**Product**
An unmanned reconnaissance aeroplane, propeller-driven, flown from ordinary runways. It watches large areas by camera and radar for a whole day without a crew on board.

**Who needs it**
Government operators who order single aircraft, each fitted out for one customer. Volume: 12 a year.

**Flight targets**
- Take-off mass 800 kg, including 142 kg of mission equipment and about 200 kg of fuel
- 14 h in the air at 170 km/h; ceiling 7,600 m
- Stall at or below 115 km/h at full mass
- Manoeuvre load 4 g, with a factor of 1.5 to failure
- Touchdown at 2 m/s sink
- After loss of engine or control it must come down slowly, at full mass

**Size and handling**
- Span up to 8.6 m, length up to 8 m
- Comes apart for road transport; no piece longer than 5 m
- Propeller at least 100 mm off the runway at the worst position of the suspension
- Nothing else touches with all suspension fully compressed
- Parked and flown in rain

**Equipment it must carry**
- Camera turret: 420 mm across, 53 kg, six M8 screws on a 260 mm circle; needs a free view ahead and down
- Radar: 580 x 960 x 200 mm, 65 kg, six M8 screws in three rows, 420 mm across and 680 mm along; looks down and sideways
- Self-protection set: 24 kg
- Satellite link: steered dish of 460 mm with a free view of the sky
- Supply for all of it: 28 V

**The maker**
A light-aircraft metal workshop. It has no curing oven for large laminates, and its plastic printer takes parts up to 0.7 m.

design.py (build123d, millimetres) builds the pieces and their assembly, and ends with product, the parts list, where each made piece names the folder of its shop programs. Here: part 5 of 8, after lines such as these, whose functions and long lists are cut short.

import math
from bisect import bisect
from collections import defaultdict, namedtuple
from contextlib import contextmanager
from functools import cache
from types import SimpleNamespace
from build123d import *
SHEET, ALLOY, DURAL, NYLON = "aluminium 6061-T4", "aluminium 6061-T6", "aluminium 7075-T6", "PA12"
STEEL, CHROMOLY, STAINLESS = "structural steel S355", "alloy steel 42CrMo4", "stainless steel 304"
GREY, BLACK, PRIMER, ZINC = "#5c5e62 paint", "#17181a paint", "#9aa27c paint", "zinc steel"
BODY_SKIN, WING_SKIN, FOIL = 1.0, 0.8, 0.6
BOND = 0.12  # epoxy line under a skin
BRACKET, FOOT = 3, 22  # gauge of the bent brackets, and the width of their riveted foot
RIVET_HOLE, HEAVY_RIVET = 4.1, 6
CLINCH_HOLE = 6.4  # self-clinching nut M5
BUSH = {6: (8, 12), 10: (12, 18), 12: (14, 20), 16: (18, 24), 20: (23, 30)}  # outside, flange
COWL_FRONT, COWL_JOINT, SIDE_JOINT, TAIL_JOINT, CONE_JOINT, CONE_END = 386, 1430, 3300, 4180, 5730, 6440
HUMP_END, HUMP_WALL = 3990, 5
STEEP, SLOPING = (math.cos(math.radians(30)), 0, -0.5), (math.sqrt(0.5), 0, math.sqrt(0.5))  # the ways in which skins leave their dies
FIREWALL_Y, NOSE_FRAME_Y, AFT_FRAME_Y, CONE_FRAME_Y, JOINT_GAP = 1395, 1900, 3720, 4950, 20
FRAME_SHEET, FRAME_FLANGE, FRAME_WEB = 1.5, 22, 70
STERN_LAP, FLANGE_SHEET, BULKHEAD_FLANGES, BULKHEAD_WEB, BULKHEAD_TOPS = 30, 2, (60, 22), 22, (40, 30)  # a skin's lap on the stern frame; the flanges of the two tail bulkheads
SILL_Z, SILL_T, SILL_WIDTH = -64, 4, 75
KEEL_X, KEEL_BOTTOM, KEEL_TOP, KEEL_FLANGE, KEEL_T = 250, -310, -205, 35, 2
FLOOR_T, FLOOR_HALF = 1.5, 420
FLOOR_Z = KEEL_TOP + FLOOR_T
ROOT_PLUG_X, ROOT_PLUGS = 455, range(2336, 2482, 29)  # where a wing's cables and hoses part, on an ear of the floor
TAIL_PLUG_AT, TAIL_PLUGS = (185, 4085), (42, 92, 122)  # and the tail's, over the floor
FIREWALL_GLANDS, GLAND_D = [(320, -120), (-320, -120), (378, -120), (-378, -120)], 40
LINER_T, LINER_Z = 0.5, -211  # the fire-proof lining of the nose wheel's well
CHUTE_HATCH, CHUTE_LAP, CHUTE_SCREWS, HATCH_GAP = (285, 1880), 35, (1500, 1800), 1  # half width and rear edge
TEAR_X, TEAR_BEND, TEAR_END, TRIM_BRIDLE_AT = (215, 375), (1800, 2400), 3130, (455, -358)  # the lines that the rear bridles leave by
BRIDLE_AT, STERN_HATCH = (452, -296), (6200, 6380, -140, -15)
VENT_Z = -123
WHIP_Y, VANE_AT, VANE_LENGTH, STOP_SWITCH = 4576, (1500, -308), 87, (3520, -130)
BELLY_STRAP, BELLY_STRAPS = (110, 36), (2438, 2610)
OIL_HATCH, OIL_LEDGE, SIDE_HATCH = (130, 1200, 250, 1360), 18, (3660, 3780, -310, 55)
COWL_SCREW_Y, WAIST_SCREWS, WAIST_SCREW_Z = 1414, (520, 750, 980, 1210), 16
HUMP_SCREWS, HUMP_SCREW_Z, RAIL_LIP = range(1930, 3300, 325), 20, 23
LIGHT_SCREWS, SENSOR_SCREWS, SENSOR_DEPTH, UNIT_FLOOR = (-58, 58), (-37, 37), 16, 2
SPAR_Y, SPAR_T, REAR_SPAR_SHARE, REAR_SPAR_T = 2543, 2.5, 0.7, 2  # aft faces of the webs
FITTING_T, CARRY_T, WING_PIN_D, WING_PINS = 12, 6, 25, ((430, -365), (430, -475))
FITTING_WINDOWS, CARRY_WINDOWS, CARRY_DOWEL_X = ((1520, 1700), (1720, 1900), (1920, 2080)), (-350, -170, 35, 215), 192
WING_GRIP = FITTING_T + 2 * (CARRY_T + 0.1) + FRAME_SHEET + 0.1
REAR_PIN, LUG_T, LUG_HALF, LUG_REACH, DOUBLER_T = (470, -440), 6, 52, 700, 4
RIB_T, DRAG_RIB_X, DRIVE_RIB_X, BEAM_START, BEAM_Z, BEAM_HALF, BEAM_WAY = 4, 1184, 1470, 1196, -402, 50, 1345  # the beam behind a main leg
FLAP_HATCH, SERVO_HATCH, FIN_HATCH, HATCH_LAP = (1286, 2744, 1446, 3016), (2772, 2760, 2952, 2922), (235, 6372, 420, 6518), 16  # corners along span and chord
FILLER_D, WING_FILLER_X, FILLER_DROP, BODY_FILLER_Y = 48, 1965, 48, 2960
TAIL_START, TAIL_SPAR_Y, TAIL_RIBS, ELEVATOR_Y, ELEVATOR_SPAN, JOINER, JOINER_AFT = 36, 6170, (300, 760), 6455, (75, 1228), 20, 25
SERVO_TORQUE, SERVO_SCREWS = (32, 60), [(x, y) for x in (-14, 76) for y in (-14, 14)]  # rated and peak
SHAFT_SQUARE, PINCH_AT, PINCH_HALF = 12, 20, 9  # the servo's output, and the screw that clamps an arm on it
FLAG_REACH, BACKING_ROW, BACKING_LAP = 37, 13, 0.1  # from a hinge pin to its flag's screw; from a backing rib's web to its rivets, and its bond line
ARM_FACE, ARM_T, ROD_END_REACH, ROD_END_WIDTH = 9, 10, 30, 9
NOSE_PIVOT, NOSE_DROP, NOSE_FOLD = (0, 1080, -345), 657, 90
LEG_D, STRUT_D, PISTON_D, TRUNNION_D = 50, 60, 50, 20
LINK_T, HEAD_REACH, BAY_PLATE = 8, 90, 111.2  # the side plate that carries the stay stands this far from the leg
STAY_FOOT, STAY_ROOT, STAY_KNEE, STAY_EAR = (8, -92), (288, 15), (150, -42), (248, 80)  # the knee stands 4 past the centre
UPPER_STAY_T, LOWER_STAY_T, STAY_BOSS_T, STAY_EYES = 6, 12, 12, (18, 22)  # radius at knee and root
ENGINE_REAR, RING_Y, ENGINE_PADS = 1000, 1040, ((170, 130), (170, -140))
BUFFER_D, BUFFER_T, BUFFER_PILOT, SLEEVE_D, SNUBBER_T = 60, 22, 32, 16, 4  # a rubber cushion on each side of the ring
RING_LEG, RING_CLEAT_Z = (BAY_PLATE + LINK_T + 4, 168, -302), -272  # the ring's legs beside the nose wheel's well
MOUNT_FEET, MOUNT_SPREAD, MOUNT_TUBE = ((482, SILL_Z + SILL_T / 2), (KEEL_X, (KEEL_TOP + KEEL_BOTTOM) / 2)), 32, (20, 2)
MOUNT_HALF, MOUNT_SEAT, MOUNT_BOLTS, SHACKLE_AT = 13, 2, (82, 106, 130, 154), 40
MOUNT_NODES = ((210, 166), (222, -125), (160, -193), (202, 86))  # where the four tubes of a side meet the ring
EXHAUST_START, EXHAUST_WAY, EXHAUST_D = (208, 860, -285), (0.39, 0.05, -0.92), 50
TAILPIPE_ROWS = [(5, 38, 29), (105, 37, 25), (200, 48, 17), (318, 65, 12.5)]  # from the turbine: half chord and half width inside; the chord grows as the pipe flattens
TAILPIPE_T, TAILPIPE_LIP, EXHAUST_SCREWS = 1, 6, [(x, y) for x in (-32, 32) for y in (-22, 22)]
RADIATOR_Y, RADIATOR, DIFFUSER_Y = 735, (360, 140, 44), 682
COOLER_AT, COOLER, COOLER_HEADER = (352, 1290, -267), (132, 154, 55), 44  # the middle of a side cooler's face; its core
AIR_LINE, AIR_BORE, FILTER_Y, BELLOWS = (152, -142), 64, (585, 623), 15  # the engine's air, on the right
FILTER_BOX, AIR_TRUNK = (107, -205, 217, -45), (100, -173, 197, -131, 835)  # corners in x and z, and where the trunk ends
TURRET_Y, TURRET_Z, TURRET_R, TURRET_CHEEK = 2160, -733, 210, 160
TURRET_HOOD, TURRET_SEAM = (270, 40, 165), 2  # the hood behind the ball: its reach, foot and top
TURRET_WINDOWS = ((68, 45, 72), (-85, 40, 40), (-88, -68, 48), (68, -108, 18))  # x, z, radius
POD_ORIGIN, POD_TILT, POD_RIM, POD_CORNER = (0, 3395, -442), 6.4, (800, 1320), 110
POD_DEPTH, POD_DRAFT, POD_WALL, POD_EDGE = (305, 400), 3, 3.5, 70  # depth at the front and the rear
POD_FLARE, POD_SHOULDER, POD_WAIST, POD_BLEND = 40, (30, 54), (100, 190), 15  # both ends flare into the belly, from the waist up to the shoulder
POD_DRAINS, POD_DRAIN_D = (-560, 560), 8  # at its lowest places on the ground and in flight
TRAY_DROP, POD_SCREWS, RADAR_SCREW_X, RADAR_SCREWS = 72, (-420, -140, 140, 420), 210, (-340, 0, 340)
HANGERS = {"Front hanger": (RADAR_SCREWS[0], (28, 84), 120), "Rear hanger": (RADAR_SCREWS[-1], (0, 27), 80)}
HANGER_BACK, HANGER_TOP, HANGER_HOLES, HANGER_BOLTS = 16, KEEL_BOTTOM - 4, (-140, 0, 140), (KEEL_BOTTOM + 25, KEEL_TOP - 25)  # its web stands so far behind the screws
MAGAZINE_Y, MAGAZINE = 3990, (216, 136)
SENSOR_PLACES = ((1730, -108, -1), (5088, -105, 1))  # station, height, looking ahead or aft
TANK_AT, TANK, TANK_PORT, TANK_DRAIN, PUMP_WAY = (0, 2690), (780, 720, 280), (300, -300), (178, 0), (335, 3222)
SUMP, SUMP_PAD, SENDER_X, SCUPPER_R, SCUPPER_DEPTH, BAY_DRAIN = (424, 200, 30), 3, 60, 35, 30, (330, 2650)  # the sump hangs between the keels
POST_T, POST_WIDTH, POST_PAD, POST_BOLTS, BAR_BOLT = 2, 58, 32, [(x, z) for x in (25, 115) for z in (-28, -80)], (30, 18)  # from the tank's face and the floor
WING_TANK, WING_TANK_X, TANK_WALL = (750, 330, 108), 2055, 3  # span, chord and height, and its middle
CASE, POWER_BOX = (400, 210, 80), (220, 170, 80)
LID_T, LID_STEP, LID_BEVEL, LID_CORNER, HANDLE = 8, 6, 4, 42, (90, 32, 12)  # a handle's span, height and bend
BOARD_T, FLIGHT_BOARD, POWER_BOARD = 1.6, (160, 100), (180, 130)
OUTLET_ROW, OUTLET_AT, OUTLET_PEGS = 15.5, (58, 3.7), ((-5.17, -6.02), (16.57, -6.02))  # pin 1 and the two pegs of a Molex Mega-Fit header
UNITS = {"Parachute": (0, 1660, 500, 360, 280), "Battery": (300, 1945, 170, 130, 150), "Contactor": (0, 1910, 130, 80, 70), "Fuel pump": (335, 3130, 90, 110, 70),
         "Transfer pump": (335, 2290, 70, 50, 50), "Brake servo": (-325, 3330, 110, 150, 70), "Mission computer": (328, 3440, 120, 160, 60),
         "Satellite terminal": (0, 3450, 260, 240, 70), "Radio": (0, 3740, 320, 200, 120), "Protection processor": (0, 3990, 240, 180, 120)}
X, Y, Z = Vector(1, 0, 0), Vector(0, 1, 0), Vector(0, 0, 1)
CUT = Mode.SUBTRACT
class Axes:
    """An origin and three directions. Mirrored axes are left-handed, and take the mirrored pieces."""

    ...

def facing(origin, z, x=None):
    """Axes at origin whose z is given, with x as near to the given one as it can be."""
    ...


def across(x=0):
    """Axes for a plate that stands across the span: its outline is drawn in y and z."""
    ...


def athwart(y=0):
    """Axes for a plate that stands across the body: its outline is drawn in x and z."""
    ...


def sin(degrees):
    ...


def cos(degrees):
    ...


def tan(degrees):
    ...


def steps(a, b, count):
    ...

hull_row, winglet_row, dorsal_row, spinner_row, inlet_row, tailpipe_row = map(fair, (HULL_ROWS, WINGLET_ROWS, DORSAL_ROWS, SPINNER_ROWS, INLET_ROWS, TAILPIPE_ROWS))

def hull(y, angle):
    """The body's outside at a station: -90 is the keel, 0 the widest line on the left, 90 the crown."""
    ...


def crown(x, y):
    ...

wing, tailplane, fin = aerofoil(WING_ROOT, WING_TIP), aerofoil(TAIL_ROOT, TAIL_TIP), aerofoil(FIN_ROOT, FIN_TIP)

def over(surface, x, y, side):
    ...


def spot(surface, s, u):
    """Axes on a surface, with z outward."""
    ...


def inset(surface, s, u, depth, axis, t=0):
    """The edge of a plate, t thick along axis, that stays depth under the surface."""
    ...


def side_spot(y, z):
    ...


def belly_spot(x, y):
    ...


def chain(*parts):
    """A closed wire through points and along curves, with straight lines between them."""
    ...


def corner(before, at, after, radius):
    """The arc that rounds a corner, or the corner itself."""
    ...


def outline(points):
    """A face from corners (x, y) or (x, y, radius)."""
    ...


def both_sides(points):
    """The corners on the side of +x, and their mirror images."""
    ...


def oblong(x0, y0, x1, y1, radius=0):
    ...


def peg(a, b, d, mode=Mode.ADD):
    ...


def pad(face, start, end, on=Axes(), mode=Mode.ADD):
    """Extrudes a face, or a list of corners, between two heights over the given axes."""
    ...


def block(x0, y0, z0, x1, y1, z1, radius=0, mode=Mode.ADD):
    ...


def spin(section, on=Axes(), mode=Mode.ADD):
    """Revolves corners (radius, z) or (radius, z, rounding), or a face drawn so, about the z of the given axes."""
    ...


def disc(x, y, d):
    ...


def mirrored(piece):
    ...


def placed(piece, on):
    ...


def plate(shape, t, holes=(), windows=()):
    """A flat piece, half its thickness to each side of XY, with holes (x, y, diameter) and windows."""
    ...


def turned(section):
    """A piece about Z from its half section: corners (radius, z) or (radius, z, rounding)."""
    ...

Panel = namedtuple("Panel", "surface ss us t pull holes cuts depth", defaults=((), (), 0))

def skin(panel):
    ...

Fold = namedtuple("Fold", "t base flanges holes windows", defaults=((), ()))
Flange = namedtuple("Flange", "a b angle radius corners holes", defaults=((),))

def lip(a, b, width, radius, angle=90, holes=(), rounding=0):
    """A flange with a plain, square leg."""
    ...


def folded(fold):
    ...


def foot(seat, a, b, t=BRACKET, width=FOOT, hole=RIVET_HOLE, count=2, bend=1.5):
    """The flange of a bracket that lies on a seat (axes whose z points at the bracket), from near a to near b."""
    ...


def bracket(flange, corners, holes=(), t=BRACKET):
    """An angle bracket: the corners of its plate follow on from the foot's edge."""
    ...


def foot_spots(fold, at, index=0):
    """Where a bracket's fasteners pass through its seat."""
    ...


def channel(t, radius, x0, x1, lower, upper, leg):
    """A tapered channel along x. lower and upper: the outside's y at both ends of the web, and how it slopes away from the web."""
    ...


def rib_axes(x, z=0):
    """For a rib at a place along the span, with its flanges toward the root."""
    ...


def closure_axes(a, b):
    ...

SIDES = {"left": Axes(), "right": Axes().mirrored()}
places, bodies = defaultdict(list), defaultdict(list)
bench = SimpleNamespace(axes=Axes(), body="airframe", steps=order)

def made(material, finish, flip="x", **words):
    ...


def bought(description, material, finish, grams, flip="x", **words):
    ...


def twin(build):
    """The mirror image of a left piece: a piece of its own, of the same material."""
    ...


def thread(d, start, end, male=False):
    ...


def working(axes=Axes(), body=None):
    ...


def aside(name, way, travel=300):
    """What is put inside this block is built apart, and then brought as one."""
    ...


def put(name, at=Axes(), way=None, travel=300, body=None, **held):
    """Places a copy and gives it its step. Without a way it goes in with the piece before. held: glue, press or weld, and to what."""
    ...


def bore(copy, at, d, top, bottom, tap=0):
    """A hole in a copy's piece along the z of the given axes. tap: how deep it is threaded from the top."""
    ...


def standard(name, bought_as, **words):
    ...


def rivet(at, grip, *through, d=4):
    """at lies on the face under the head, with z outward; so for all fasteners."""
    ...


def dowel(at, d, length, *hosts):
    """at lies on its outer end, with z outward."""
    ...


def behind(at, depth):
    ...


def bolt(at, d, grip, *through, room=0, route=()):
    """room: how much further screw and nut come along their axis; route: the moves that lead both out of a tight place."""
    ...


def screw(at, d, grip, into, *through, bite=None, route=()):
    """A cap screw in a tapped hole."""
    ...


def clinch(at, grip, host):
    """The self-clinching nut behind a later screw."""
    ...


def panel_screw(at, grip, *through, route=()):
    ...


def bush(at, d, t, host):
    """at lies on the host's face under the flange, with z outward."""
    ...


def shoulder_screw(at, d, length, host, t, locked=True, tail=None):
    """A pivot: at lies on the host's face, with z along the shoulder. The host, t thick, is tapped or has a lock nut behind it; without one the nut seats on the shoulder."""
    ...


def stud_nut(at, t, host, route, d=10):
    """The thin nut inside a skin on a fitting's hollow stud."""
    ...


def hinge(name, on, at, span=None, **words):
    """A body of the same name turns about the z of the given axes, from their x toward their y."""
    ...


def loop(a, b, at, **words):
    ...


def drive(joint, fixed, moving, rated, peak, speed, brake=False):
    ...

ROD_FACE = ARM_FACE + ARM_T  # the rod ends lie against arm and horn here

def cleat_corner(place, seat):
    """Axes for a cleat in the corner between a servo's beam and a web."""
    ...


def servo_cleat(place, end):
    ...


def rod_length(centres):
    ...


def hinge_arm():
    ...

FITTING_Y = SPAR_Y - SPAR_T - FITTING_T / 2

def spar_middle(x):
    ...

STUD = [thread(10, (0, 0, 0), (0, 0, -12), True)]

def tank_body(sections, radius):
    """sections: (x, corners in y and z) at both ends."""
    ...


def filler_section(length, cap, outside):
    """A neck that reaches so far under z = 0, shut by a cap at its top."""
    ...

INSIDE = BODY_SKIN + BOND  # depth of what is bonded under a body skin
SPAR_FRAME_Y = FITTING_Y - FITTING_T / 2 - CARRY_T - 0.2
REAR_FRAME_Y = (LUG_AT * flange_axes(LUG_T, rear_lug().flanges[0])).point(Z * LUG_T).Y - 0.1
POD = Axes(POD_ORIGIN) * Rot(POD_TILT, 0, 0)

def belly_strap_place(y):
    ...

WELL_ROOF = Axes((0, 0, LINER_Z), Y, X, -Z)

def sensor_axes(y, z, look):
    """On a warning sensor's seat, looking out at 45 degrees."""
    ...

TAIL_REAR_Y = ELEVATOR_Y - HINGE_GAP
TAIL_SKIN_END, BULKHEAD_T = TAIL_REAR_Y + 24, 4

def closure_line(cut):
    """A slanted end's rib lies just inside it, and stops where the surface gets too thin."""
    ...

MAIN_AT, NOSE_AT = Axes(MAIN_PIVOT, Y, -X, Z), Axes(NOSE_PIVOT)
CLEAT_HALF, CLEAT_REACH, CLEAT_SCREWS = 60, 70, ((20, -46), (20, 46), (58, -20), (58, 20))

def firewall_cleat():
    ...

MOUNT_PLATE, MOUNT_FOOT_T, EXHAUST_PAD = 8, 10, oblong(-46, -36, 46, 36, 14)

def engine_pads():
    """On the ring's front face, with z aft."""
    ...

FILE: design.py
@bought("engine mount cushion 60 x 25 with pilot, 60 Shore A, drawn down to 22", "rubber NR", "black rubber", 80)
def make_engine_buffer():
    """Two of these take the ring between them; they work in compression only, and the bolt through both keeps the engine if one fails."""
    bore_r, pilot = SLEEVE_D / 2 + 0.05, BUFFER_PILOT / 2 - 0.05
    return turned([(bore_r, 0.1 - MOUNT_PLATE / 2), (pilot, 0.1 - MOUNT_PLATE / 2), (pilot, 0), (BUFFER_D / 2, 0, 3), (BUFFER_D / 2, BUFFER_T, 3), (bore_r, BUFFER_T)])


@made(STEEL, ZINC, "z")
def make_snubbing_washer():
    return plate(disc(0, 0, BUFFER_D), SNUBBER_T)


@made(STEEL, BLACK, "z")
def make_mount_ring():
    """Its two legs reach down beside the nose wheel's well."""
    inner, outer, sole = RING_LEG
    shape = both_sides([(inner, -196, 12), (inner, sole, 10), (outer, sole, 10), (186, -205, 30), (244, -150, 20), (222, -70, 30), (222, 60, 30), (232, 186, 20), (150, 172, 20), (110, 150, 20)])
    window = both_sides([(108, -168, 20), (126, -108, 20), (186, -85, 12), (186, 55, 12), (140, 92, 15), (104, 120, 20)])
    return plate(shape, MOUNT_PLATE, [(at.origin.X, at.origin.Z, BUFFER_PILOT) for at in engine_pads()], [window])


@made(STEEL, BLACK, "z")
def make_mount_foot():
    return plate(oblong(-21, -MOUNT_SPREAD - 18, 21, MOUNT_SPREAD + 18, 16), MOUNT_FOOT_T)


def mount_tube_line(index):
    """From the ring's aft face to a foot's front face."""
    (x, z), node = MOUNT_FEET[index // 2], MOUNT_NODES[index]
    rise = (1, -1, -1, 1)[index] * MOUNT_SPREAD
    return Vector(node[0], RING_Y + MOUNT_PLATE, node[1]), Vector(x, FIREWALL_Y - MOUNT_FOOT_T, z + rise)


def mount_tube_cut(index):
    """Its length, and the mitre of both ends."""
    a, b = mount_tube_line(index)
    return (b - a).length, (b - a).get_angle(Y)


def mount_tube(index):
    length, mitre = mount_tube_cut(index)
    d, wall = MOUNT_TUBE
    with BuildPart() as tube:
        spin(oblong(d / 2 - wall, -d, d / 2, length + d))
        for z, way in ((0, -1), (length, 1)):
            pad(oblong(-50, -50, 50, 50), 0, 50, facing(Z * z, Vector(sin(mitre), 0, cos(mitre)) * way), CUT)
    return tube.part


@made(STEEL, BLACK, "y")
def make_top_mount_tube():
    return mount_tube(0)


@made(STEEL, BLACK, "y")
def make_side_mount_tube():
    return mount_tube(1)


@made(STEEL, BLACK, "y")
def make_bottom_mount_tube():
    return mount_tube(2)


@made(STEEL, BLACK, "y")
def make_cross_mount_tube():
    return mount_tube(3)


@bought("coolant radiator 360 x 140", "aluminium", "#55575b paint", 2400)
def make_radiator():
    """A finned core between two header tanks."""
    w, h, t = RADIATOR
    with BuildPart() as radiator:
        block(-w / 2, 0, -h, w / 2, t, 0, 3)
        for z in range(10, h - 10, 12):
            for y in (0, t - 4):
                block(24 - w / 2, y, -z - 6, w / 2 - 24, y + 4, -z, mode=CUT)
        block(-80, 20, 0, 80, 80, 10, 6)
    return radiator.part


def side_cooler():
    """A finned core between two header tanks, whose legs hold it clear of the firewall."""
    (w, h, t), back = COOLER, FIREWALL_Y - COOLER_AT[1]
    with BuildPart() as cooler:
        pad(oblong(-w / 2, -h / 2 - COOLER_HEADER, w / 2, h / 2 + COOLER_HEADER, 14), -t, 0, athwart())
        for z in range(8, h - 8, 12):
            for y in (0, t - 4):
                block(8 - w / 2, y, z - h / 2, w / 2 - 8, y + 4, z + 6 - h / 2, mode=CUT)
        for z in (-h / 2 - 12, h / 2 + 12):
            block(-w / 2, t - 1, z - 2, w / 2, back - 1, z + 2)
            block(-w / 2 - 22, back - 3, z - 10, w / 2 + 22, back, z + 10)
    return cooler.part


@bought("intercooler, core 132 x 154 x 55, on legs", "aluminium", "#55575b paint", 1400)
def make_intercooler():
    return side_cooler()


@bought("oil cooler, core 132 x 154 x 55, on legs", "aluminium", "#55575b paint", 1500)
def make_oil_cooler():
    return side_cooler()


FILTER_LUG = AIR_LINE[0] - 105, AIR_LINE[1] - FILTER_BOX[3] - 15  # the crankcase's side, and the row of its two screws


@bought("pleated air filter for 120 kW in a box 160 x 110 x 38, with lug and rubber intake bellows 64", "aluminium", BLACK, 650)
def make_air_filter():
    """z runs aft to the engine's trunk, and the lug lies toward x. The bellows' lip lies on the intake's spigot, and follows as the engine sways."""
    (x, z), (inner, low, outer, high), (side, row), length, r = AIR_LINE, FILTER_BOX, FILTER_LUG, FILTER_Y[1] - FILTER_Y[0], AIR_BORE / 2
    with BuildPart() as box:
        pad([(x - outer, z - high, 20), (x - inner, z - high), (x - inner, z - low, 10), (x - outer, z - low, 40)], 0, length)
        peg(Z * 0, Z * 8, AIR_BORE, CUT)
        spin([(r + out, at - BELLOWS) for out, at in ((0, 0), (10, 0), (10, 2), (4, 5), (11, 9), (4, 13), (10, 13), (10, BELLOWS), (0, BELLOWS), (0, 12), (6, 9), (0, 6))])
        block(side - 4, row - 8, 0, side, z - high + 10, length)
    return box.part


@bought("oil tank 3 litres", "aluminium", "stainless steel", 4200)
def make_oil_tank():
    with BuildPart() as tank:
        spin([(0, -120), (65, -120, 25), (65, 90, 15), (22, 90), (22, 112, 4), (0, 112)], Axes((0, -68, 0)))
        block(-90, -4, -40, 90, 0, 40)
        block(-25, -20, -40, 25, -2, 40)
    return tank.part


@made(STAINLESS, "#2b2a29 paint", "z")
def make_exhaust_flange():
    return plate(EXHAUST_PAD, TAILPIPE_ROWS[0][0], [(0, 0, EXHAUST_D)])


def tailpipe_face(z, v):
    """The inside of one half: a streamlined horn that widens toward the cowl, between two flat lips."""
    chord, width = tailpipe_row(z)
    x = v * (chord + TAILPIPE_LIP)
    return Vector(x, 0.04 + width * max(1 - abs(x / chord) ** 2.6, 0) ** 2, z)


def tailpipe_half():
    return Panel(tailpipe_face, steps(TAILPIPE_ROWS[0][0] + 0.05, TAILPIPE_ROWS[-1][0], 9), steps(-1, 1, 61), TAILPIPE_T, Y, depth=-TAILPIPE_T)


@made(STAINLESS, "#2b2a29 paint")
def make_tailpipe_half():
    """Two of these are seam-welded along their lips, and onto the flange."""
    return skin(tailpipe_half())


# ---------------------------------------------------------------- payloads and equipment

TURRET = "sensor turret 420, day and infrared cameras with laser designator, torque motors, encoders and slip ring, 28 V 350 W"
TURRET_AT = Axes((0, TURRET_Y, TURRET_Z))
TURRET_TOP, TURRET_PLATE, TURRET_NECK, TURRET_FACE = KEEL_BOTTOM - 6 - TURRET_Z, 6, TURRET_R + 17, 130
TRAY_AT = POD * Pos(0, 0, -TRAY_DROP) * Rot(0, 180, 0)  # z points down
TRAY_HALF = POD_RIM[0] / 2 - TRAY_DROP * tan(POD_DRAFT) - POD_WALL / cos(POD_DRAFT) - 0.05


@made(DURAL, PRIMER, "z")
def make_turret_plate():
    return plate(oblong(-KEEL_X, -170, KEEL_X, 170, 15), TURRET_PLATE, [(0, 0, 190)])


@bought(TURRET, "aluminium", "#2c2d30 paint", 12000)
def make_turret_base():
    neck = TURRET_NECK
    return turned([(0, TURRET_TOP), (165, TURRET_TOP), (165, neck + 40), (TURRET_R - 8, neck + 25), (TURRET_R - 8, neck + 1), (60.05, neck + 1), (60.05, neck + 29.9), (75, neck + 29.9), (75, neck + 45.1), (0, neck + 45.1)])


def turret_hood():
    reach, foot_z, top = TURRET_HOOD
    with BuildPart() as hood:
        spin([(0, foot_z), (reach, foot_z, 8), (reach - 22, top, 8), (0, top)])
        block(-TURRET_CHEEK - 20, 90, 0, TURRET_CHEEK + 20, reach + 1, top + 1, mode=Mode.INTERSECT)
        Sphere(TURRET_R + 3, mode=CUT)
    return hood.part


@bought(TURRET, "aluminium", "#2c2d30 paint", 13000)
def make_turret_yoke():
    """Each cheek has four covers, whose seams cross on the tilt axis."""
    r, neck, cheek, seam = TURRET_R, TURRET_NECK, TURRET_CHEEK + 1, TURRET_SEAM
    arch = math.sqrt((r + 2) ** 2 - cheek ** 2)
    with BuildPart() as yoke:
        spin([(0, -r), (r, -r, r - 0.5), (r, neck), (60, neck), (60, neck + 30), (74, neck + 30), (74, neck + 45), (0, neck + 45)])
        spin(oblong(r - seam, 1, r + 5, 1 + seam), mode=CUT)
        for side in (-1, 1):
            groove = [(r - seam, neck - 30), (r - seam, -r + seam, r - seam - 0.5), (0, -r + seam), (0, -r - 9), (r + 9, -r - 9), (r + 9, neck - 30)]
            pad([(side * x, *rest) for x, *rest in groove], -seam / 2, seam / 2, athwart(), CUT)
        pad(Face(chain((cheek, -r - 9), Edge.make_three_point_arc((cheek, arch), (0, r + 2), (-cheek, arch)), (-cheek, -r - 9))), -r - 9, r + 9, athwart(), CUT)
        add(turret_hood())
        peg(X * (-cheek - 25.1), X * (cheek + 25.1), 50.06, CUT)
    return yoke.part


def window_stack(front):
    """front: how deep the panes lie in the ball's face."""
    with BuildPart() as stack:
        for x, z, radius in TURRET_WINDOWS:
            peg((x, front - TURRET_FACE, z), (x, 8 - TURRET_FACE, z), 2 * radius)
        pad([(x, z) for x, z, _ in TURRET_WINDOWS], TURRET_FACE - 12, TURRET_FACE - 8, athwart())
    return stack.part


@bought(TURRET, "aluminium", "#333437 paint", 27000)
def make_turret_ball():
    r, cheek = TURRET_R, TURRET_CHEEK
    rim = math.sqrt(r * r - cheek * cheek)
    with BuildPart() as ball:
        spin(Face(chain((0, -cheek - 26), (25, -cheek - 26), (25, -cheek), Edge.make_three_point_arc((rim, -cheek), (r, 0), (rim, cheek)), (25, cheek), (25, cheek + 26), (0, cheek + 26))), across())
        block(-r, -r - 1, -r, r, -TURRET_FACE, r, mode=CUT)
        add(window_stack(-1), mode=CUT)
    return ball.part


@bought(TURRET, "glass", "#c82828 plastic", 1000)
def make_turret_windows():
    """Infrared, day camera, designator and rangefinder, on their carrier inside the ball."""
    return window_stack(2)


def pod_body(wall=0, above=0):
    """In the pod's axes, whose origin is the middle of its rim."""
    def cut_at(depths):
        return facing(Z * -sum(depths) / 2, (0, depths[1] - depths[0], POD_RIM[1]))

    def section(depths, flare, lower=0):
        on, corners = cut_at([depth + lower for depth in depths]), []
        for s, end in ((-1, -1), (1, -1), (1, 1), (-1, 1)):
            z = on.origin.Z - end * (POD_RIM[1] / 2 + flare) * on.z.Y / on.z.Z
            shrink = wall / cos(POD_DRAFT) - z * tan(POD_DRAFT)
            corners.append((s * (POD_RIM[0] / 2 - shrink), end * (POD_RIM[1] / 2 + flare - shrink) / on.z.Z, POD_CORNER - shrink))
        return on.plane * outline(corners).outer_wire()

    rise = wall / 3  # keeps the wall even on the flare's slope
    sections = [section((0, 0), POD_FLARE, -above), section(POD_SHOULDER, POD_FLARE, -rise), section(POD_WAIST, POD_FLARE / 8, -POD_BLEND - rise), section(POD_WAIST, 0, POD_BLEND), section(POD_DEPTH, 0, 50)]
    body = Solid.make_loft(sections, True).split((cut_at(POD_DEPTH) * Pos(0, 0, wall)).plane)
    return body.fillet(POD_EDGE - wall, body.faces().sort_by(Axis.Z)[0].edges())


@made("ABS", "#4a4c50 paint")
def make_pod():
    """The radar's cover."""
    with BuildPart() as pod:
        add(pod_body())
        add(pod_body(POD_WALL, 5), mode=CUT)
        for y in POD_DRAINS:
            peg(Y * y, Y * y - Z * max(POD_DEPTH), POD_DRAIN_D, CUT)
    return pod.part


def radar_tray():
    half, reach = TRAY_HALF - 5 * tan(45 + POD_DRAFT / 2), POD_SCREWS[-1] + 40
    flanges = [lip((s * half, -s * reach), (s * half, s * reach), 30, 3, 90 + POD_DRAFT, rounding=8) for s in (1, -1)]
    return Fold(2, oblong(-half, -reach, half, reach), flanges, windows=[oblong(-170, y, 170, y + 240, 40) for y in (-400, -120, 160)])


@made(SHEET, PRIMER)
def make_radar_tray():
    return folded(radar_tray())


def hanger_axes(name):
    """On the tray and on the aft face of a hanger's web."""
    return Axes(POD.point((0, HANGERS[name][0] + HANGER_BACK, -TRAY_DROP))) * athwart()


def hanger(name):
    """A web across the body, so that the radar can't sway: its foot takes two of the radar's screws, and its side flanges rise as ears beside the keels."""
    at, (_, (rear, front), hole), radius = hanger_axes(name), HANGERS[name], 1.5 * BRACKET
    half, top, ear = KEEL_X - radius, HANGER_TOP - at.origin.Z, HANGER_BOLTS[-1] + 14 - HANGER_TOP
    sole = foot(at.inverse() * POD * Pos(0, 0, -TRAY_DROP), (BRACKET - half, 0), (half - BRACKET, 0), width=24)._replace(holes=[])
    low = sole.a[1]
    length = top - low - BRACKET
    corners = [(0, 0), (24, 0, 4), (front, length), (front, length + ear, 6), (rear, length + ear, 6), *[(rear, length + 10, 6)] * bool(rear), (0, length)]
    left = Flange((half, top - length), (half, top), 90, radius, corners)
    right = Flange((-half, top), (-half, top - length), 90, radius, [(x, length - y, *rounding) for x, y, *rounding in corners[::-1]])
    return Fold(BRACKET, oblong(-half, low, half, top), [sole, left, right], [(x, (low + top) / 2, hole) for x in HANGER_HOLES])


@made(SHEET, PRIMER)
def make_front_hanger():
    return folded(hanger("Front hanger"))


@made(SHEET, PRIMER)
def make_rear_hanger():
    return folded(hanger("Rear hanger"))


@bought("synthetic aperture radar, X band, 28 V 600 W", "aluminium", "#b9b7ad paint", 65000)
def make_radar():
    with BuildPart() as radar:
        block(-240, -430, 0, 240, 430, 110, 20)
        pad([(-290, 120), (-150, 110), (150, 110), (290, 120), (230, 200), (-230, 200)], -480, 480, athwart())
        for y in range(-360, 400, 60):
            for s in (-1, 1):
                block(s * 236, y - 3, 15, s * 270, y + 3, 95)
    return radar.part


def unit_box(name):
    """A closed unit on two feet, with cooling ribs on its lid."""
    w, d, h = UNITS[name][2:]
    with BuildPart() as unit:
        block(-w / 2 - 17, -d / 2 + 4, 0, w / 2 + 17, d / 2 - 4, 3, 4)
        block(-w / 2, -d / 2, 0, w / 2, d / 2, h, 6)
        for x in steps(14 - w / 2, w / 2 - 14, 5):
            block(x - 3, 10 - d / 2, h - 3, x + 3, d / 2 - 10, h, mode=CUT)
    return unit.part


@bought("rescue parachute for 800 kg in a rocket canister, with bridles, igniter with its own battery", "aluminium", "#b8452e paint", 23000)
def make_parachute():
    with BuildPart() as canister:
        add(unit_box("Parachute"))
        spin([(0, 200), (32, 200), (32, 330, 14), (0, 330)], Axes((190, 110, 0)))
    return canister.part


@bought("battery LiFePO4 26 V 20 Ah with protection and thermistor", "ABS", "#23324a plastic", 5600)
def make_battery():
    return unit_box("Battery")


@bought("main contactor 28 V 150 A with fuses and generator regulator", "aluminium", "#232427 paint", 1100)
def make_contactor():
    return unit_box("Contactor")


@bought("fuel pump 28 V 3 A, 3 bar, with filter and shut-off valve", "aluminium", "aluminium", 1200)
def make_fuel_pump():
    return unit_box("Fuel pump")


@bought("fuel transfer pump 28 V 2 A, self-priming, switched over CAN, with relief and non-return valves", "aluminium", "aluminium", 450)
def make_transfer_pump():
    return unit_box("Transfer pump")


@bought("mission computer with video encoder and five Ethernet ports, 28 V 40 W", "aluminium", "#4b5340 paint", 1400)
def make_mission_computer():
    return unit_box("Mission computer")


@bought("brake servo 28 V 3 A with two master cylinders", "aluminium", "#232427 paint", 1800)
def make_brake_servo():
    return unit_box("Brake servo")


@bought("data link radio, VHF, UHF and C band, 28 V 120 W", "aluminium", "#4b5340 paint", 6500)
def make_radio():
    return unit_box("Radio")


@bought("self-protection processor 28 V 60 W", "aluminium", "#4b5340 paint", 5800)
def make_protection_processor():
    return unit_box("Protection processor")


@bought("satellite terminal, Ku band, steered dish 460, 28 V 250 W", "aluminium", "#d5d5d0 paint", 14000)
def make_satellite_terminal():
    with BuildPart() as terminal:
        add(unit_box("Satellite terminal"))
        spin([(0, 60), (70, 60), (70, 100), (36, 120), (36, 300), (0, 300)])
        spin([(0, -10), (60, -10), (230, 62), (230, 68), (60, 8, 60), (14, 8), (10, 140), (28, 150), (0, 156)], facing((0, 0, 300), (0, -1, 1)))
    return terminal.part


@bought("flare magazine, 16 cells, with sequencer 28 V", "aluminium", "#3a3c40 paint", 7000, "x")
def make_flare_magazine():
    w, h = MAGAZINE
    with BuildPart() as magazine:
        block(-w / 2, -h / 2, -190, w / 2, h / 2, 3, 4)
        block(-120, -90, 2.5, 120, 90, 8, 18)
        for x in steps(-75, 75, 4):
            for y in steps(-48, 48, 4):
                block(x - 13, y - 13, 2, x + 13, y + 13, 8, mode=CUT)
    return magazine.part


def body_tank_body(wall=0):
    """The sump under its middle holds both outlets, and keys the tank between the keels."""
    (w, d, h), (across_keels, along, deep) = TANK, SUMP
    tank = tank_body([(x, oblong(wall - d / 2, wall, d / 2 - wall, h - wall)) for x in (wall - w / 2, w / 2 - wall)], 40 - wall)
    tank = tank.fuse(tank_body([(x, oblong(wall - along / 2, wall - deep, along / 2 - wall, 60)) for x in (wall - across_keels / 2, across_keels / 2 - wall)], 16 - wall)).solid()
    return tank.fillet(2.5 + wall, [e for e in tank.edges() if abs(e.center().Z - wall) < 1e-3 and abs(e.center().Y) < along and abs(e.center().X) < across_keels / 2 + 1])


@made("PA6", "#d9d6c8 plastic")
def make_body_tank():
    with BuildPart() as tank:
        add(body_tank_body())
        add(body_tank_body(TANK_WALL + 1), mode=CUT)
    return tank.part


FILLER_TOP = round(crown(0, BODY_FILLER_Y).Z - FLOOR_Z - TANK[2]) + 2
SCUPPER_RIM, SCUPPER_SEAL = FILLER_TOP - 17, 10  # over the tank; the seal's free height
SCUPPER_DRAIN = Vector(-SCUPPER_R - 20, 0, SCUPPER_RIM - SCUPPER_DEPTH + 3)


@bought("fuel filler neck 48 with locking cap, scupper, drain stub, earth tag and FKM tank grommet", "aluminium", "#45474b paint", 460)
def make_filler_neck():
    """From the body tank up to the hump's crown. What is spilt, and rain, runs into the bowl under the hump and out by its stub."""
    r, bowl, rim, sole = FILLER_D / 2, SCUPPER_R, SCUPPER_RIM, SCUPPER_RIM - SCUPPER_DEPTH
    scupper = [(r, sole - 3), (bowl + 3, sole - 3), (bowl + 3, rim - 3), (bowl + 11, rim - 3), (bowl + 11, rim), (bowl, rim), (bowl, sole), (r, sole)]
    with BuildPart() as neck:
        spin(filler_section(8, FILLER_TOP, [(r, 0), (r + 10, 0), (r + 10, 3), (r, 3), *scupper, (r, FILLER_TOP, 2), (0, FILLER_TOP)]))
        peg(SCUPPER_DRAIN, SCUPPER_DRAIN + X * 19, 8)
        peg(SCUPPER_DRAIN, SCUPPER_DRAIN + X * 22, 5.5, CUT)
    return neck.part


@bought("sealing ring 70 x 90 x 10, NBR", "rubber NBR", "black rubber", 25)
def make_scupper_seal():
    return turned(oblong(SCUPPER_R, 0, SCUPPER_R + 10, SCUPPER_SEAL))


@bought("float valve tank inlet for 8 mm fuel hose, shuts when the tank is full, with FKM grommet", "brass", "brass", 60)
def make_float_valve():
    return turned([(3, -60), (7.5, -60), (7.5, -6), (8, -6), (8, 0), (12, 0), (12, 3), (4.5, 3), (4.5, 16), (3, 16)])


@bought("rubber angle strip 3 x 20 x 18, 160 long", "rubber NBR", "black rubber", 20, "y")
def make_sump_pad():
    """Between the sump and a keel's flange."""
    t, under_keel = SUMP_PAD - 0.1, -FLOOR_T - KEEL_T - BOND
    with BuildPart() as strip:
        pad([(-t, -22), (0, -22), (0, under_keel - t), (15, under_keel - t), (15, under_keel), (0, under_keel), (0, -FLOOR_T), (-t, -FLOOR_T)], -80, 80, athwart())
    return strip.part


@made(SHEET, PRIMER)
def make_tank_bar():
    """Lies along the tank over a keel, from post to post."""
    reach = TANK[1] / 2 + BAR_BOLT[0] + 14
    return folded(channel(2, 3, -reach, reach, (-20, -20, 0), (20, 20, 0), 25))


def tank_post():
    """Bolted flat on a keel's web, it rises through the floor: its flange stops the tank fore and aft, and its top holds a bar down."""
    flange = foot(facing((0, 0, 0), X), (0, TANK[2] - 30), (0, 8), POST_T, POST_PAD)._replace(holes=[])
    near, end, sole, top = flange.a[0], POST_BOLTS[-1][0] + 14, POST_BOLTS[-1][1] - 14, TANK[2] + BAR_BOLT[1] + 14
    return bracket(flange, [(near, sole, 6), (end, sole, 8), (end, -8, 8), (POST_WIDTH, -8, 5), (POST_WIDTH - 14, top, 8), (near, top, 8)], t=POST_T)


@made(STEEL, BLACK)
def make_tank_post_left():
    return folded(tank_post())


@twin
def make_tank_post_right():
    return mirrored(make_tank_post_left())


def tray(w, d, h, windows=()):
    """An open box from 2 mm sheet."""
    x, y = w / 2 - 5, d / 2 - 5
    corners = [(-x, -y), (x, -y), (x, y), (-x, y)]
    flanges = []
    for a, b in zip(corners, corners[1:] + corners[:1]):
        along = (Vector(b) - Vector(a)).normalized()
        flanges.append(lip(tuple(Vector(a) + along)[:2], tuple(Vector(b) - along)[:2], h - 5, 3))
    return Fold(2, corners, flanges, windows=windows)


@made(SHEET, "#6f7466 paint")
def make_avionics_case():
    w, d, h = CASE
    return folded(tray(w, d, h - LID_T))


def lid_panel(margin, radius):
    """The lid's raised field, with one corner cut off."""
    x, y = CASE[0] / 2 - margin, CASE[1] / 2 - margin
    return [(*p, radius) for p in ((-x, -y), (x, -y), (x, y - LID_CORNER), (x - LID_CORNER, y), (-x, y))]


@made(ALLOY, "#6f7466 paint")
def make_avionics_lid():
    w, d, _ = CASE
    with BuildPart() as lid:
        block(-w / 2, -d / 2, 0, w / 2, d / 2, LID_T - LID_STEP, 8)
        pad(lid_panel(8, 10), 0, LID_T)
        chamfer(lid.edges().group_by(Axis.Z)[-1], LID_BEVEL)
        block(2.1 - w / 2, 2.1 - d / 2, -12, w / 2 - 2.1, d / 2 - 2.1, 0, 6)
        pad(lid_panel(14, 12), -12, LID_T - 4, mode=CUT)
    return lid.part


@made(STAINLESS, "stainless steel")
def make_case_handle():
    span, high, radius = HANDLE
    corners = [Vector(-span / 2, 0, 0), Vector(-span / 2, 0, high), Vector(span / 2, 0, high), Vector(span / 2, 0, 0)]
    path = chain(corners[0], corner(*corners[:3], radius), corner(*corners[1:], radius), corners[3])
    with BuildPart() as handle:
        sweep(Plane(corners[0]) * disc(0, 0, 8), Wire([e for e in path.edges() if e.center().Z > 1]))
    return handle.part


@bought("circular socket, 19 poles, keyed, M10 neck", "aluminium", "#4b5340 paint", 30, threads=STUD)
def make_socket():
    return turned([(0, -12), (5, -12), (5, 0), (13, 0), (13, 3), (10, 3), (10, 18), (8, 18), (8, 10), (0, 10)])


POWER_NECK = [thread(16, (0, 0, 0), (0, 0, -12), True)]


@bought("circular power socket, two poles of 35 A and four signal poles, keyed, M16 neck", "aluminium", "#4b5340 paint", 45, threads=POWER_NECK)
def make_power_socket():
    return turned([(0, -12), (8, -12), (8, 0), (14, 0), (14, 3), (12, 3), (12, 18), (10, 18), (10, 10), (0, 10)])


@bought("insulated feed-through terminal 150 A with boot, M16 neck", "PA6-GF30", "black plastic", 50, threads=POWER_NECK)
def make_feed_terminal():
    return turned([(0, -12), (8, -12), (8, 0), (14, 0), (14, 5), (11, 18), (7, 18), (7, 10), (0, 10)])


@bought("dry-break bulkhead coupling for fuel or brake hose, M10 neck", STAINLESS, "stainless steel", 35, threads=STUD)
def make_hose_coupling():
    return turned([(3, -12), (5, -12), (5, 0), (12, 0), (12, 3), (9, 3), (9, 18), (6, 18), (6, 10), (3, 10)])


@bought("self-clinching standoff M3 x 8", STAINLESS, "steel", 1, threads=[thread(3, (0, 0, 8), (0, 0, 1))])
def make_standoff():
    return turned([(0, -2), (2.7, -2), (2.7, 0), (3.2, 0), (3.2, 8), (1.5, 8), (1.5, 1), (0, 1)])


def board_screws(size):
    return [(s * (size[0] / 2 - 5), t * (size[1] / 2 - 5)) for s in (-1, 0, 1) for t in (-1, 1)]


def board(size, pegs=()):
    w, d = size
    return plate(oblong(-w / 2, -d / 2, w / 2, d / 2), BOARD_T, [*((x, y, 3.2) for x, y in board_screws(size)), *pegs]).translate(Z * BOARD_T / 2)


@made("FR4", "green plastic")
def make_flight_board():
    return board(FLIGHT_BOARD)


@made("FR4", "green plastic")
def make_power_board():
    return board(POWER_BOARD, [(side * (OUTLET_AT[0] + x), OUTLET_ROW * row + side * (OUTLET_AT[1] + y), 3) for side in (-1, 1) for row in range(-3, 4) for x, y in OUTLET_PEGS])


@made(SHEET, "#6f7466 paint")
def make_power_box():
    return folded(tray(*POWER_BOX))


@made(SHEET, "#6f7466 paint")
def make_power_lid():
    w, d, _ = POWER_BOX
    return folded(channel(2, 3, -w / 2, w / 2, (-d / 2 - 2.05, -d / 2 - 2.05, 0), (d / 2 + 2.05, d / 2 + 2.05, 0), 22))


@bought("lid gasket with four corner posts, closed-cell NBR foam", "foam", "black rubber", 15)
def make_power_lid_gasket():
    """The lid presses it on the box's rim; its posts fill the folded corners."""
    w, d, h = POWER_BOX
    with BuildPart() as gasket:
        for s, t in ((1, 1), (1, -1), (-1, 1), (-1, -1)):
            pad([(s * (w / 2 - x), t * (d / 2 - y)) for x, y in ((14, 1), (1, 14), (1, 5), (5, 1))[::s * t]], 1, h)
        add(folded(tray(*POWER_BOX)), mode=CUT)
        add(placed(plate(oblong(-w / 2, 1 - d / 2, w / 2, d / 2 - 1, 4), 4, windows=[oblong(10 - w / 2, 11 - d / 2, w / 2 - 10, d / 2 - 11, 4)]), Axes(Z * (h + 1))))
    return gasket.part


# ---------------------------------------------------------------- how it goes together

SILL_AT = Axes((0, 0, SILL_Z + SILL_T / 2))
KEEL_AT = Axes((KEEL_X, 0, (KEEL_TOP + KEEL_BOTTOM) / 2), Y, -Z, -X)
FLOOR_AT = Axes((0, 0, FLOOR_Z))
FILLER_AT = FLOOR_AT * Pos(0, BODY_FILLER_Y, TANK[2])
parts = defaultdict(dict)  # copies that later steps fasten to, by role and side
mounts = {}  # the axes of what cables end on


def each_side():
    for hand, side in SIDES.items():
        with working(side):
            yield hand


def both(role):
    return list(parts[role].values())


def rivet_foot(fold, at, host, t, *more):
    for seat in foot_spots(fold, at):
        rivet(seat * Pos(0, 0, fold.t), fold.t + t, host, *more, d=int(fold.flanges[0].holes[0][2]))


def bolt_foot(fold, at, t, *through):
    for seat in foot_spots(fold, at):
        bolt(seat * Pos(0, 0, fold.t), 6, fold.t + t, *through)


def put_cleat(name, fold, at, host, t, way=None):
    """An angle cleat, with the rivets through its base; those of its foot follow."""
    put(name, at, way or at.z + at.x, 35)
    for x, y, hole in fold.holes:
        rivet(at * Pos(x, y, fold.t), fold.t + t, host, d=int(hole))


def screw_hatch(name, spots, way, t=WING_SKIN):
    hatch = put(name, way=way, travel=40)
    for at in spots:
        panel_screw(at * Pos(0, 0, t + BOND), 2 * t + BOND, hatch)


def fitting(name, at, host, t=WING_SKIN, route=(), d=10):
    """A probe, aerial or sensor on a hollow stud, sealed to the skin."""
    copy = put(name, at, at.z, 30)
    stud_nut(at, t + BOND, host, route, d)
    return copy


def cowl_screws(upper):
    return [spot(hull, COWL_SCREW_Y, a) for a in ((14, 36, 58, 80) if upper else (-72, -52, -34, -14))]


def deck_screws():
    return [spot(hull, TAIL_JOINT - 14, a) for a in (25, 70)]


def hatch_screws():
    return [side_spot(y, z) for y in (SIDE_HATCH[0] + 14, SIDE_HATCH[1] - 14) for z in (-95, -290)]


def joint_screws():
    return [athwart(TAIL_JOINT - FRAME_SHEET) * Pos(p.X, p.Z) for p in (inset(hull, TAIL_JOINT, a, 42, Y) for a in (-80, -38, 8, 60))]

def cooler_feet():
    """On the firewall, beside a side cooler's two header tanks."""
    x, _, z = COOLER_AT
    return [athwart(FIREWALL_Y) * Pos(x + s * (COOLER[0] / 2 + 12), z + t * (COOLER[1] / 2 + 12)) for s in (-1, 1) for t in (-1, 1)]


def stern_hatch_screws():
    y0, y1, z0, z1 = STERN_HATCH
    return [side_spot(y, z) for y in steps(y0 + HATCH_LAP / 2, y1 - HATCH_LAP / 2, 3) for z in (z0 + HATCH_LAP / 2, z1 - HATCH_LAP / 2)]


def root_plugs():
    """Under the floor's ear: fuel, drives, sensors, aerial, brake and vent."""
    return [facing((ROOT_PLUG_X, y, KEEL_TOP), -Z) for y in ROOT_PLUGS]


TAIL_PLUG_BRACKET = facing((*TAIL_PLUG_AT, FLOOR_Z), Y, Z)


def tail_plugs():
    return [TAIL_PLUG_BRACKET * Pos(z, 0, 2) for z in TAIL_PLUGS]


def build_cabin():
    parts["keel"]["left"] = put("Keel", KEEL_AT)
    frames = [put(name, way=-Z) for name in ("Nose frame", "Spar frame", "Rear spar frame", "Aft frame")]
    parts["frame"].update(zip(("nose", "spar", "rear"), frames))
    with working(SIDES["right"]):
        parts["keel"]["right"] = put("Keel", KEEL_AT, Z)
    for hand in each_side():
        for frame, y, way in ((frames[0], NOSE_FRAME_Y, -Y), (frames[2], REAR_FRAME_Y, Y), (frames[3], AFT_FRAME_Y, Y)):
            put("Cleat", facing(Vector(KEEL_X - 20, y, KEEL_BOTTOM - BOND) + way * BOND, -Z, way), way, 60, glue=[frame, parts["keel"][hand]])
        parts["doubler"][hand] = put("Frame doubler", athwart(REAR_FRAME_Y - FRAME_SHEET - DOUBLER_T / 2), -Y, 60, glue=frames[2])
        at = athwart(REAR_FRAME_Y - FRAME_SHEET - DOUBLER_T) * Pos(*TRIM_BRIDLE_AT)
        seat = FITTING_T + 0.2 + SNUBBER_T  # this spool lies well behind the centre of gravity: its bridle keeps the hanging aeroplane level
        put("Bridle spool", at, -Y, 30)
        keeper = put("Snubbing washer", at * Pos(0, 0, seat - SNUBBER_T / 2), -Y, 30)
        bolt(at * Pos(0, 0, seat), 10, seat + DOUBLER_T + FRAME_SHEET, keeper, parts["doubler"][hand], frames[2])
        parts["sill"][hand] = put("Sill", SILL_AT, Z, glue=frames)
    front = put("Carry plate", athwart(FITTING_Y - FITTING_T / 2 - 0.1 - CARRY_T / 2), Y, glue=[frames[1], *both("keel")])
    middle_z = (WING_PINS[0][1] + WING_PINS[1][1]) / 2 + 8
    spacer = put("Carry spacer", athwart(FITTING_Y), Y, glue=front)
    rear = put("Carry plate", athwart(FITTING_Y + FITTING_T / 2 + 0.1 + CARRY_T / 2), Y, glue=[spacer, *both("keel")])
    face = athwart(SPAR_FRAME_Y - FRAME_SHEET)
    for _ in each_side():
        at = behind(face * Pos(CARRY_DOWEL_X, middle_z), WING_GRIP + 2)
        for copy in (front, spacer, rear):
            bore(copy, at, 16, 1, -WING_GRIP - 2)
        dowel(at, 16, 26, front, spacer, rear)
        put("Bridle spool", face * Pos(*BRIDLE_AT, CARRY_T - WING_GRIP), Z, 60)
        bolt(face * Pos(*BRIDLE_AT), 10, WING_GRIP, frames[1], front, rear)
    for z in (-65, 65):
        bolt(face * Pos(0, middle_z + z), 8, WING_GRIP, frames[1], front, spacer, rear)
    with aside("firewall", -Y):
        wall = parts["frame"]["firewall"] = put("Firewall")
        for _ in each_side():
            for at in cowl_screws(True) + cowl_screws(False):
                clinch(at, INSIDE + 1.03, wall)
            for at in cooler_feet():
                clinch(at, 1, wall)
        for x, z in FIREWALL_GLANDS:
            put("Firewall gland", facing((x, FIREWALL_Y, z), Y), Y, 12, glue=wall)
    with aside("cabin ring", Y):
        ring = parts["frame"]["ring"] = put("Cabin ring", glue=both("keel"))
        for _ in each_side():
            for at in deck_screws():
                clinch(at, INSIDE + FRAME_SHEET + 0.02, ring)
    turret_plate = parts["frame"]["turret"] = put("Turret plate", Axes((0, TURRET_Y, KEEL_BOTTOM - TURRET_PLATE / 2)), -Z)
    for hand in each_side():
        for y in (-145, 0, 145):
            bolt(facing((KEEL_X - 20, TURRET_Y + y, KEEL_BOTTOM - TURRET_PLATE), -Z), 6, TURRET_PLATE + KEEL_T, turret_plate, parts["keel"][hand])
        for index, (role, t, way) in enumerate((("sill", SILL_T, Z), ("keel", KEEL_T, -X))):
            at = facing((MOUNT_FEET[index][0], FIREWALL_Y + 1, MOUNT_FEET[index][1]), way, Y)
            parts[f"mount {index}"][hand] = bracket_copy = put("Mount bracket", at, way, 70)
            for x in MOUNT_BOLTS:
                bolt(at * Pos(x, 0, MOUNT_HALF), 6, MOUNT_HALF - MOUNT_SEAT + t, bracket_copy, parts[role][hand], room=40)
    for hand in each_side():
        at = NOSE_AT * across(BAY_PLATE + LINK_T / 2)
        with aside(f"{hand} well wall", -Z):
            bay = parts["well"][hand] = put("Nose bay plate", at, glue=frames[0])
            bush(NOSE_AT * facing(X * BAY_PLATE, -X), TRUNNION_D, LINK_T, bay)
        at = Axes((BAY_PLATE + LINK_T + STAY_BOSS_T, FIREWALL_Y, NOSE_PIVOT[2] + STAY_ROOT[1]), -Y, -Z, X)
        boss = parts["boss"][hand] = put("Stay boss", at * Pos(0, 0, -STAY_BOSS_T / 2), -Y, 80, glue=bay)
        angle = parts["well cleat"][hand] = put("Firewall cleat", at, -Y, 80)
        for x, y in CLEAT_SCREWS:
            screw(at * Pos(x, y, BRACKET), 6, BRACKET + STAY_BOSS_T, bay, angle, boss, bite=5)
        for seat in foot_spots(firewall_cleat(), at):
            bolt(seat * Pos(0, 0, BRACKET), 6, BRACKET + 1, wall, room=80)
        put("Well liner", across(BAY_PLATE + LINK_T + 0.1 + LINER_T / 2), Z, 330, glue=[bay, frames[0]])
    put("Well roof", WELL_ROOF, Z, 330, glue=[*both("well"), frames[0]])


def close_cabin():
    frames = parts["frame"]
    for hand in each_side():
        front = parts["front side"][hand] = put("Front side", way=STEEP, travel=500, glue=[frames["firewall"], frames["nose"], frames["spar"], frames["rear"], parts["sill"][hand]])
        with aside(f"{hand} rear side", STEEP, 500):
            rear = parts["rear side"][hand] = put("Rear side", glue=["Aft frame-1", frames["ring"], parts["sill"][hand]])
            for at in hatch_screws():
                clinch(at, BODY_SKIN + 0.02, rear)
        put("Side strap", way=-X, travel=100, glue=[front, rear])
        with aside(f"{hand} hump rail", [Vector(-14, 0, 70), Z * 600]):
            rail = put("Hump rail", glue=[front, rear, parts["sill"][hand]])
            for y in (*CHUTE_SCREWS, *HUMP_SCREWS):
                clinch(side_spot(y, HUMP_SCREW_Z) * Pos(0, 0, -INSIDE - HUMP_WALL), BOND + FRAME_SHEET + 0.02, rail)
        put("Bay vent", Axes(Z * VENT_Z), [X * -170, Z * 900], glue=front)
        put("Belly scoop", way=[Z * 70, X * 75, Z * 900], glue=front)
        warning_sensor("Front sensor fairing", SENSOR_PLACES[0], front, Axes(Z * SENSOR_PLACES[0][1]))
        at = side_spot(*VANE_AT)
        fitting("Flow vane", facing(at.origin, at.z, Y), front, BODY_SKIN, [X * -130, Z * 900])
    for y, shift in zip(BELLY_STRAPS, (-200, 300)):
        put("Belly strap", belly_strap_place(y), [Z * 14, Y * shift, Z * -150], glue=both("front side"))
    with working(SIDES["right"]):
        fitting("Stop switch", side_spot(*STOP_SWITCH), parts["rear side"]["right"], BODY_SKIN, [X * -130, Z * 900])
        fitting("Tank vent", belly_spot(*BAY_DRAIN), parts["front side"]["right"], BODY_SKIN, [Z * 900])


def warning_sensor(fairing, place, host, on=Axes()):
    at, copy = sensor_axes(*place), put(fairing, on, X, 200, glue=host)
    screwed_unit("Warning sensor", at * Pos(0, 0, -SENSOR_DEPTH), SENSOR_SCREWS, copy, 50)


def end_hinges(line, length, spar_copy):
    """The two arms that a control surface turns between."""
    arms = []
    for at in (line * across(-1 - BRACKET), line * across(length + 1 + BRACKET).mirrored("z")):
        with aside(f"hinge arm {len(places['Hinge arm']) + 1}", at.x, 80):
            arm, seat = put("Hinge arm", at), at * Pos(-FLAG_REACH, 0, BRACKET)
            bore(arm, at, 6, BRACKET + 1, -1)
            bore(arm, seat, CLINCH_HOLE, 1, -BRACKET - 1)
            put("Clinch nut", seat, at.z, 10, press=arm)
        rivet_foot(hinge_arm(), at, spar_copy, REAR_SPAR_T)
        arms.append(at)
    return arms


def hinge_bushes(line, length, root, tip):
    for at, rib in ((line * facing((0, 0, 0), -X), root), (line * facing(X * length, X), tip)):
        bore(rib, at, BUSH[6][0], 1, -7)
        bush(at, 6, BRACKET, rib)


def hinge_pins(arms, *route):
    """route: the further moves of the first pin, where the surface's root is boxed in."""
    for at, moves in zip(arms, (route, ())):
        panel_screw(behind(at * Pos(-FLAG_REACH, 0), BRACKET), 2 * BRACKET, put("Hinge pin", at, [at.z * -12, *moves]))


def servo_unit(name, at, holder, way, t=BRACKET):
    """The servo on the plate that carries it; at lies on the servo's face."""
    case, mounts[name] = put("Servo", at, way, 80), bench.axes * at
    shaft = put("Servo shaft", at, body=name)
    for x, y in SERVO_SCREWS:
        screw(at * Pos(x, y, t), 4, t, case, holder)
    return case, shaft


def servo_cleats(place, *ends):
    """ends: for each web the cleat's name, the web's copy and its gauge."""
    for end, (name, host, t) in enumerate(ends):
        at = cleat_corner(place, place.seats[end])
        put(name, at, at.x, 35)
        if t == SPAR_T:
            bolt_foot(servo_cleat(place, end), at, t, host)
        else:
            rivet_foot(servo_cleat(place, end), at, host, t)


def surface_servo(name, place, beam_name):
    """The servo with its arm and its beam slides in beside the two cleats."""
    link, at = place.link, place.at
    with aside(name, at.y, 250):
        beam = put(beam_name, at * Pos(0, 0, RIB_T / 2))
        case, shaft = servo_unit(name, at, beam, -at.z, RIB_T)
        with working(body=name):
            arm = put("Servo arm", at * Pos(0, 0, ARM_FACE + ARM_T / 2), at.z, 20, clamp=shaft)
            bolt(at * facing((PINCH_HALF, PINCH_AT, ARM_FACE + ARM_T / 2), X), 5, 2 * PINCH_HALF, arm)
    for end, seat in enumerate(place.seats):
        for x, y, _ in servo_cleat(place, end).holes:
            rivet(behind(cleat_corner(place, seat) * Pos(x, y), RIB_T), BRACKET + RIB_T, beam, d=HEAVY_RIVET)
    hinge(name, "airframe", at)
    return SimpleNamespace(name=name, case=case, shaft=shaft, arm=arm, ratio=link.horn / link.arm,
                           eye=at * Pos(0, -link.arm, ROD_FACE), horn_eye=at * Pos(-link.servo[0], -link.servo[1] - link.horn, ROD_FACE))


def tie_rod(name, rod, on, a, b, way, travel=200):
    """A rod with two ends between the pins that stand on the axes a and b; it turns on the body on."""
    start, end = a.point(Z * 5), b.point(Z * 5)
    along, centres = (end - start).normalized(), (end - start).length
    with working(body=name), aside(name, way, travel):
        put(rod, facing(start + along * ((centres - rod_length(centres)) / 2), along))
        for pin, inward in ((start, along), (end, -along)):
            put(standard("Thin nut M6", "ISO4035 M6"), facing(pin + inward * ROD_END_REACH, inward, a.z.cross(inward)), -inward, 20)
            put("Rod end", facing(pin, a.z, inward), -inward, 20)
    hinge(name, on, a)


def servo_rod(servo, surface, way, travel=200):
    name = surface + " rod"
    tie_rod(name, "Pushrod", servo.name, servo.eye, servo.horn_eye, way, travel)
    with working(body=servo.name):
        shoulder_screw(servo.eye, 6, 10, servo.arm, ARM_T)
    loop(name, surface, servo.horn_eye)


def horn_screw(servo, surface, horn_copy, t):
    with working(body=surface):
        shoulder_screw(servo.horn_eye, 6, 10, horn_copy, t)
    drive(surface, servo.case, servo.shaft, *(int(torque * servo.ratio) for torque in SERVO_TORQUE), 60)


def wedge_ribs(sheet, at, ribs):
    """ribs: (name, the place of its face toward the tip, gauge), from the tip inward."""
    return [put(name, at * across(x - t / 2), -at.x, x + 40, glue=sheet) for name, x, t in ribs]


def backing_rib(name, sheet, at, place):
    return put(name, at * across(place[0]), -at.x, place[0] + 60, glue=sheet)


def formers(name, sheet, at, wedge, stations, made_for):
    for x in stations:
        put(name, at * Pos(0, wedge.chord(x) - wedge.chord(made_for)) * rib_axes(x), -at.x, x + 40, glue=sheet)


def rib_cleats(rib, web, on, x, way, heights=(0,)):
    """Bonded in the corner between the flat side of a rib, whose axes are given, and the web that it meets at x; way: whether the rib runs aft from there."""
    for y in heights:
        put("Cleat", facing(on.point((x + way * BOND, y, -BOND)), -on.z, on.x * way), on.x * way - on.z, 35, glue=[rib, web])


def cleated_wing_rib(name, x, web, y, way):
    rib, z, rise = put(name, rib_axes(x), Z if way > 0 else -Y, glue=web), spar_middle(x), 0.2 * (over(wing, x, SPAR_Y, 1) - over(wing, x, SPAR_Y, -1)).Z
    rib_cleats(rib, web, rib_axes(x, z), y, way, (-rise, rise))
    return rib


def rivet_horn(fold, at, sheet, rib):
    rivet_foot(fold, at, sheet, round(FOIL + BACKING_LAP + BRACKET, 1), rib)


def closure(name, sheet, at, cut):
    on = at * closure_axes(*closure_line(cut))
    put(name, on, -at.x, 160, glue=sheet)


COMPASS_AT = facing((0, CONE_FRAME_Y, -285), Y)  # far from engine and cables


def stern_side(hand, *hosts):
    with aside(f"{hand} stern skin", STEEP):
        side = put("Stern skin", glue=[*hosts, f"Waist strap {hand}-1"])
        for at in stern_hatch_screws():
            clinch(at, BODY_SKIN + 0.03, side)
    return side


def fit_bulkheads(side):
    """Each comes with its flange riveted on."""
    bulkheads, flanges = [], []
    for name, y, angles in (("Front bulkhead", TAIL_SPAR_Y, (-70, -54, -36, -18, -2)), ("Rear bulkhead", TAIL_REAR_Y, (-70, -42, -14, 14))):
        with aside(name.lower(), -Vector(STEEP), 500):
            bulkheads.append(put(name, athwart(y + BULKHEAD_T / 2), glue=side))
            flanges.append(put(name + " flange", way=-Y, travel=80, glue=[bulkheads[-1], side]))
            for _ in each_side():
                for p in (inset(hull, y, a, 12.5, Y) for a in angles):
                    rivet(facing((p.X, y + BULKHEAD_T, p.Z), Y), BULKHEAD_T + FLANGE_SHEET, bulkheads[-1], flanges[-1])
    return bulkheads, flanges
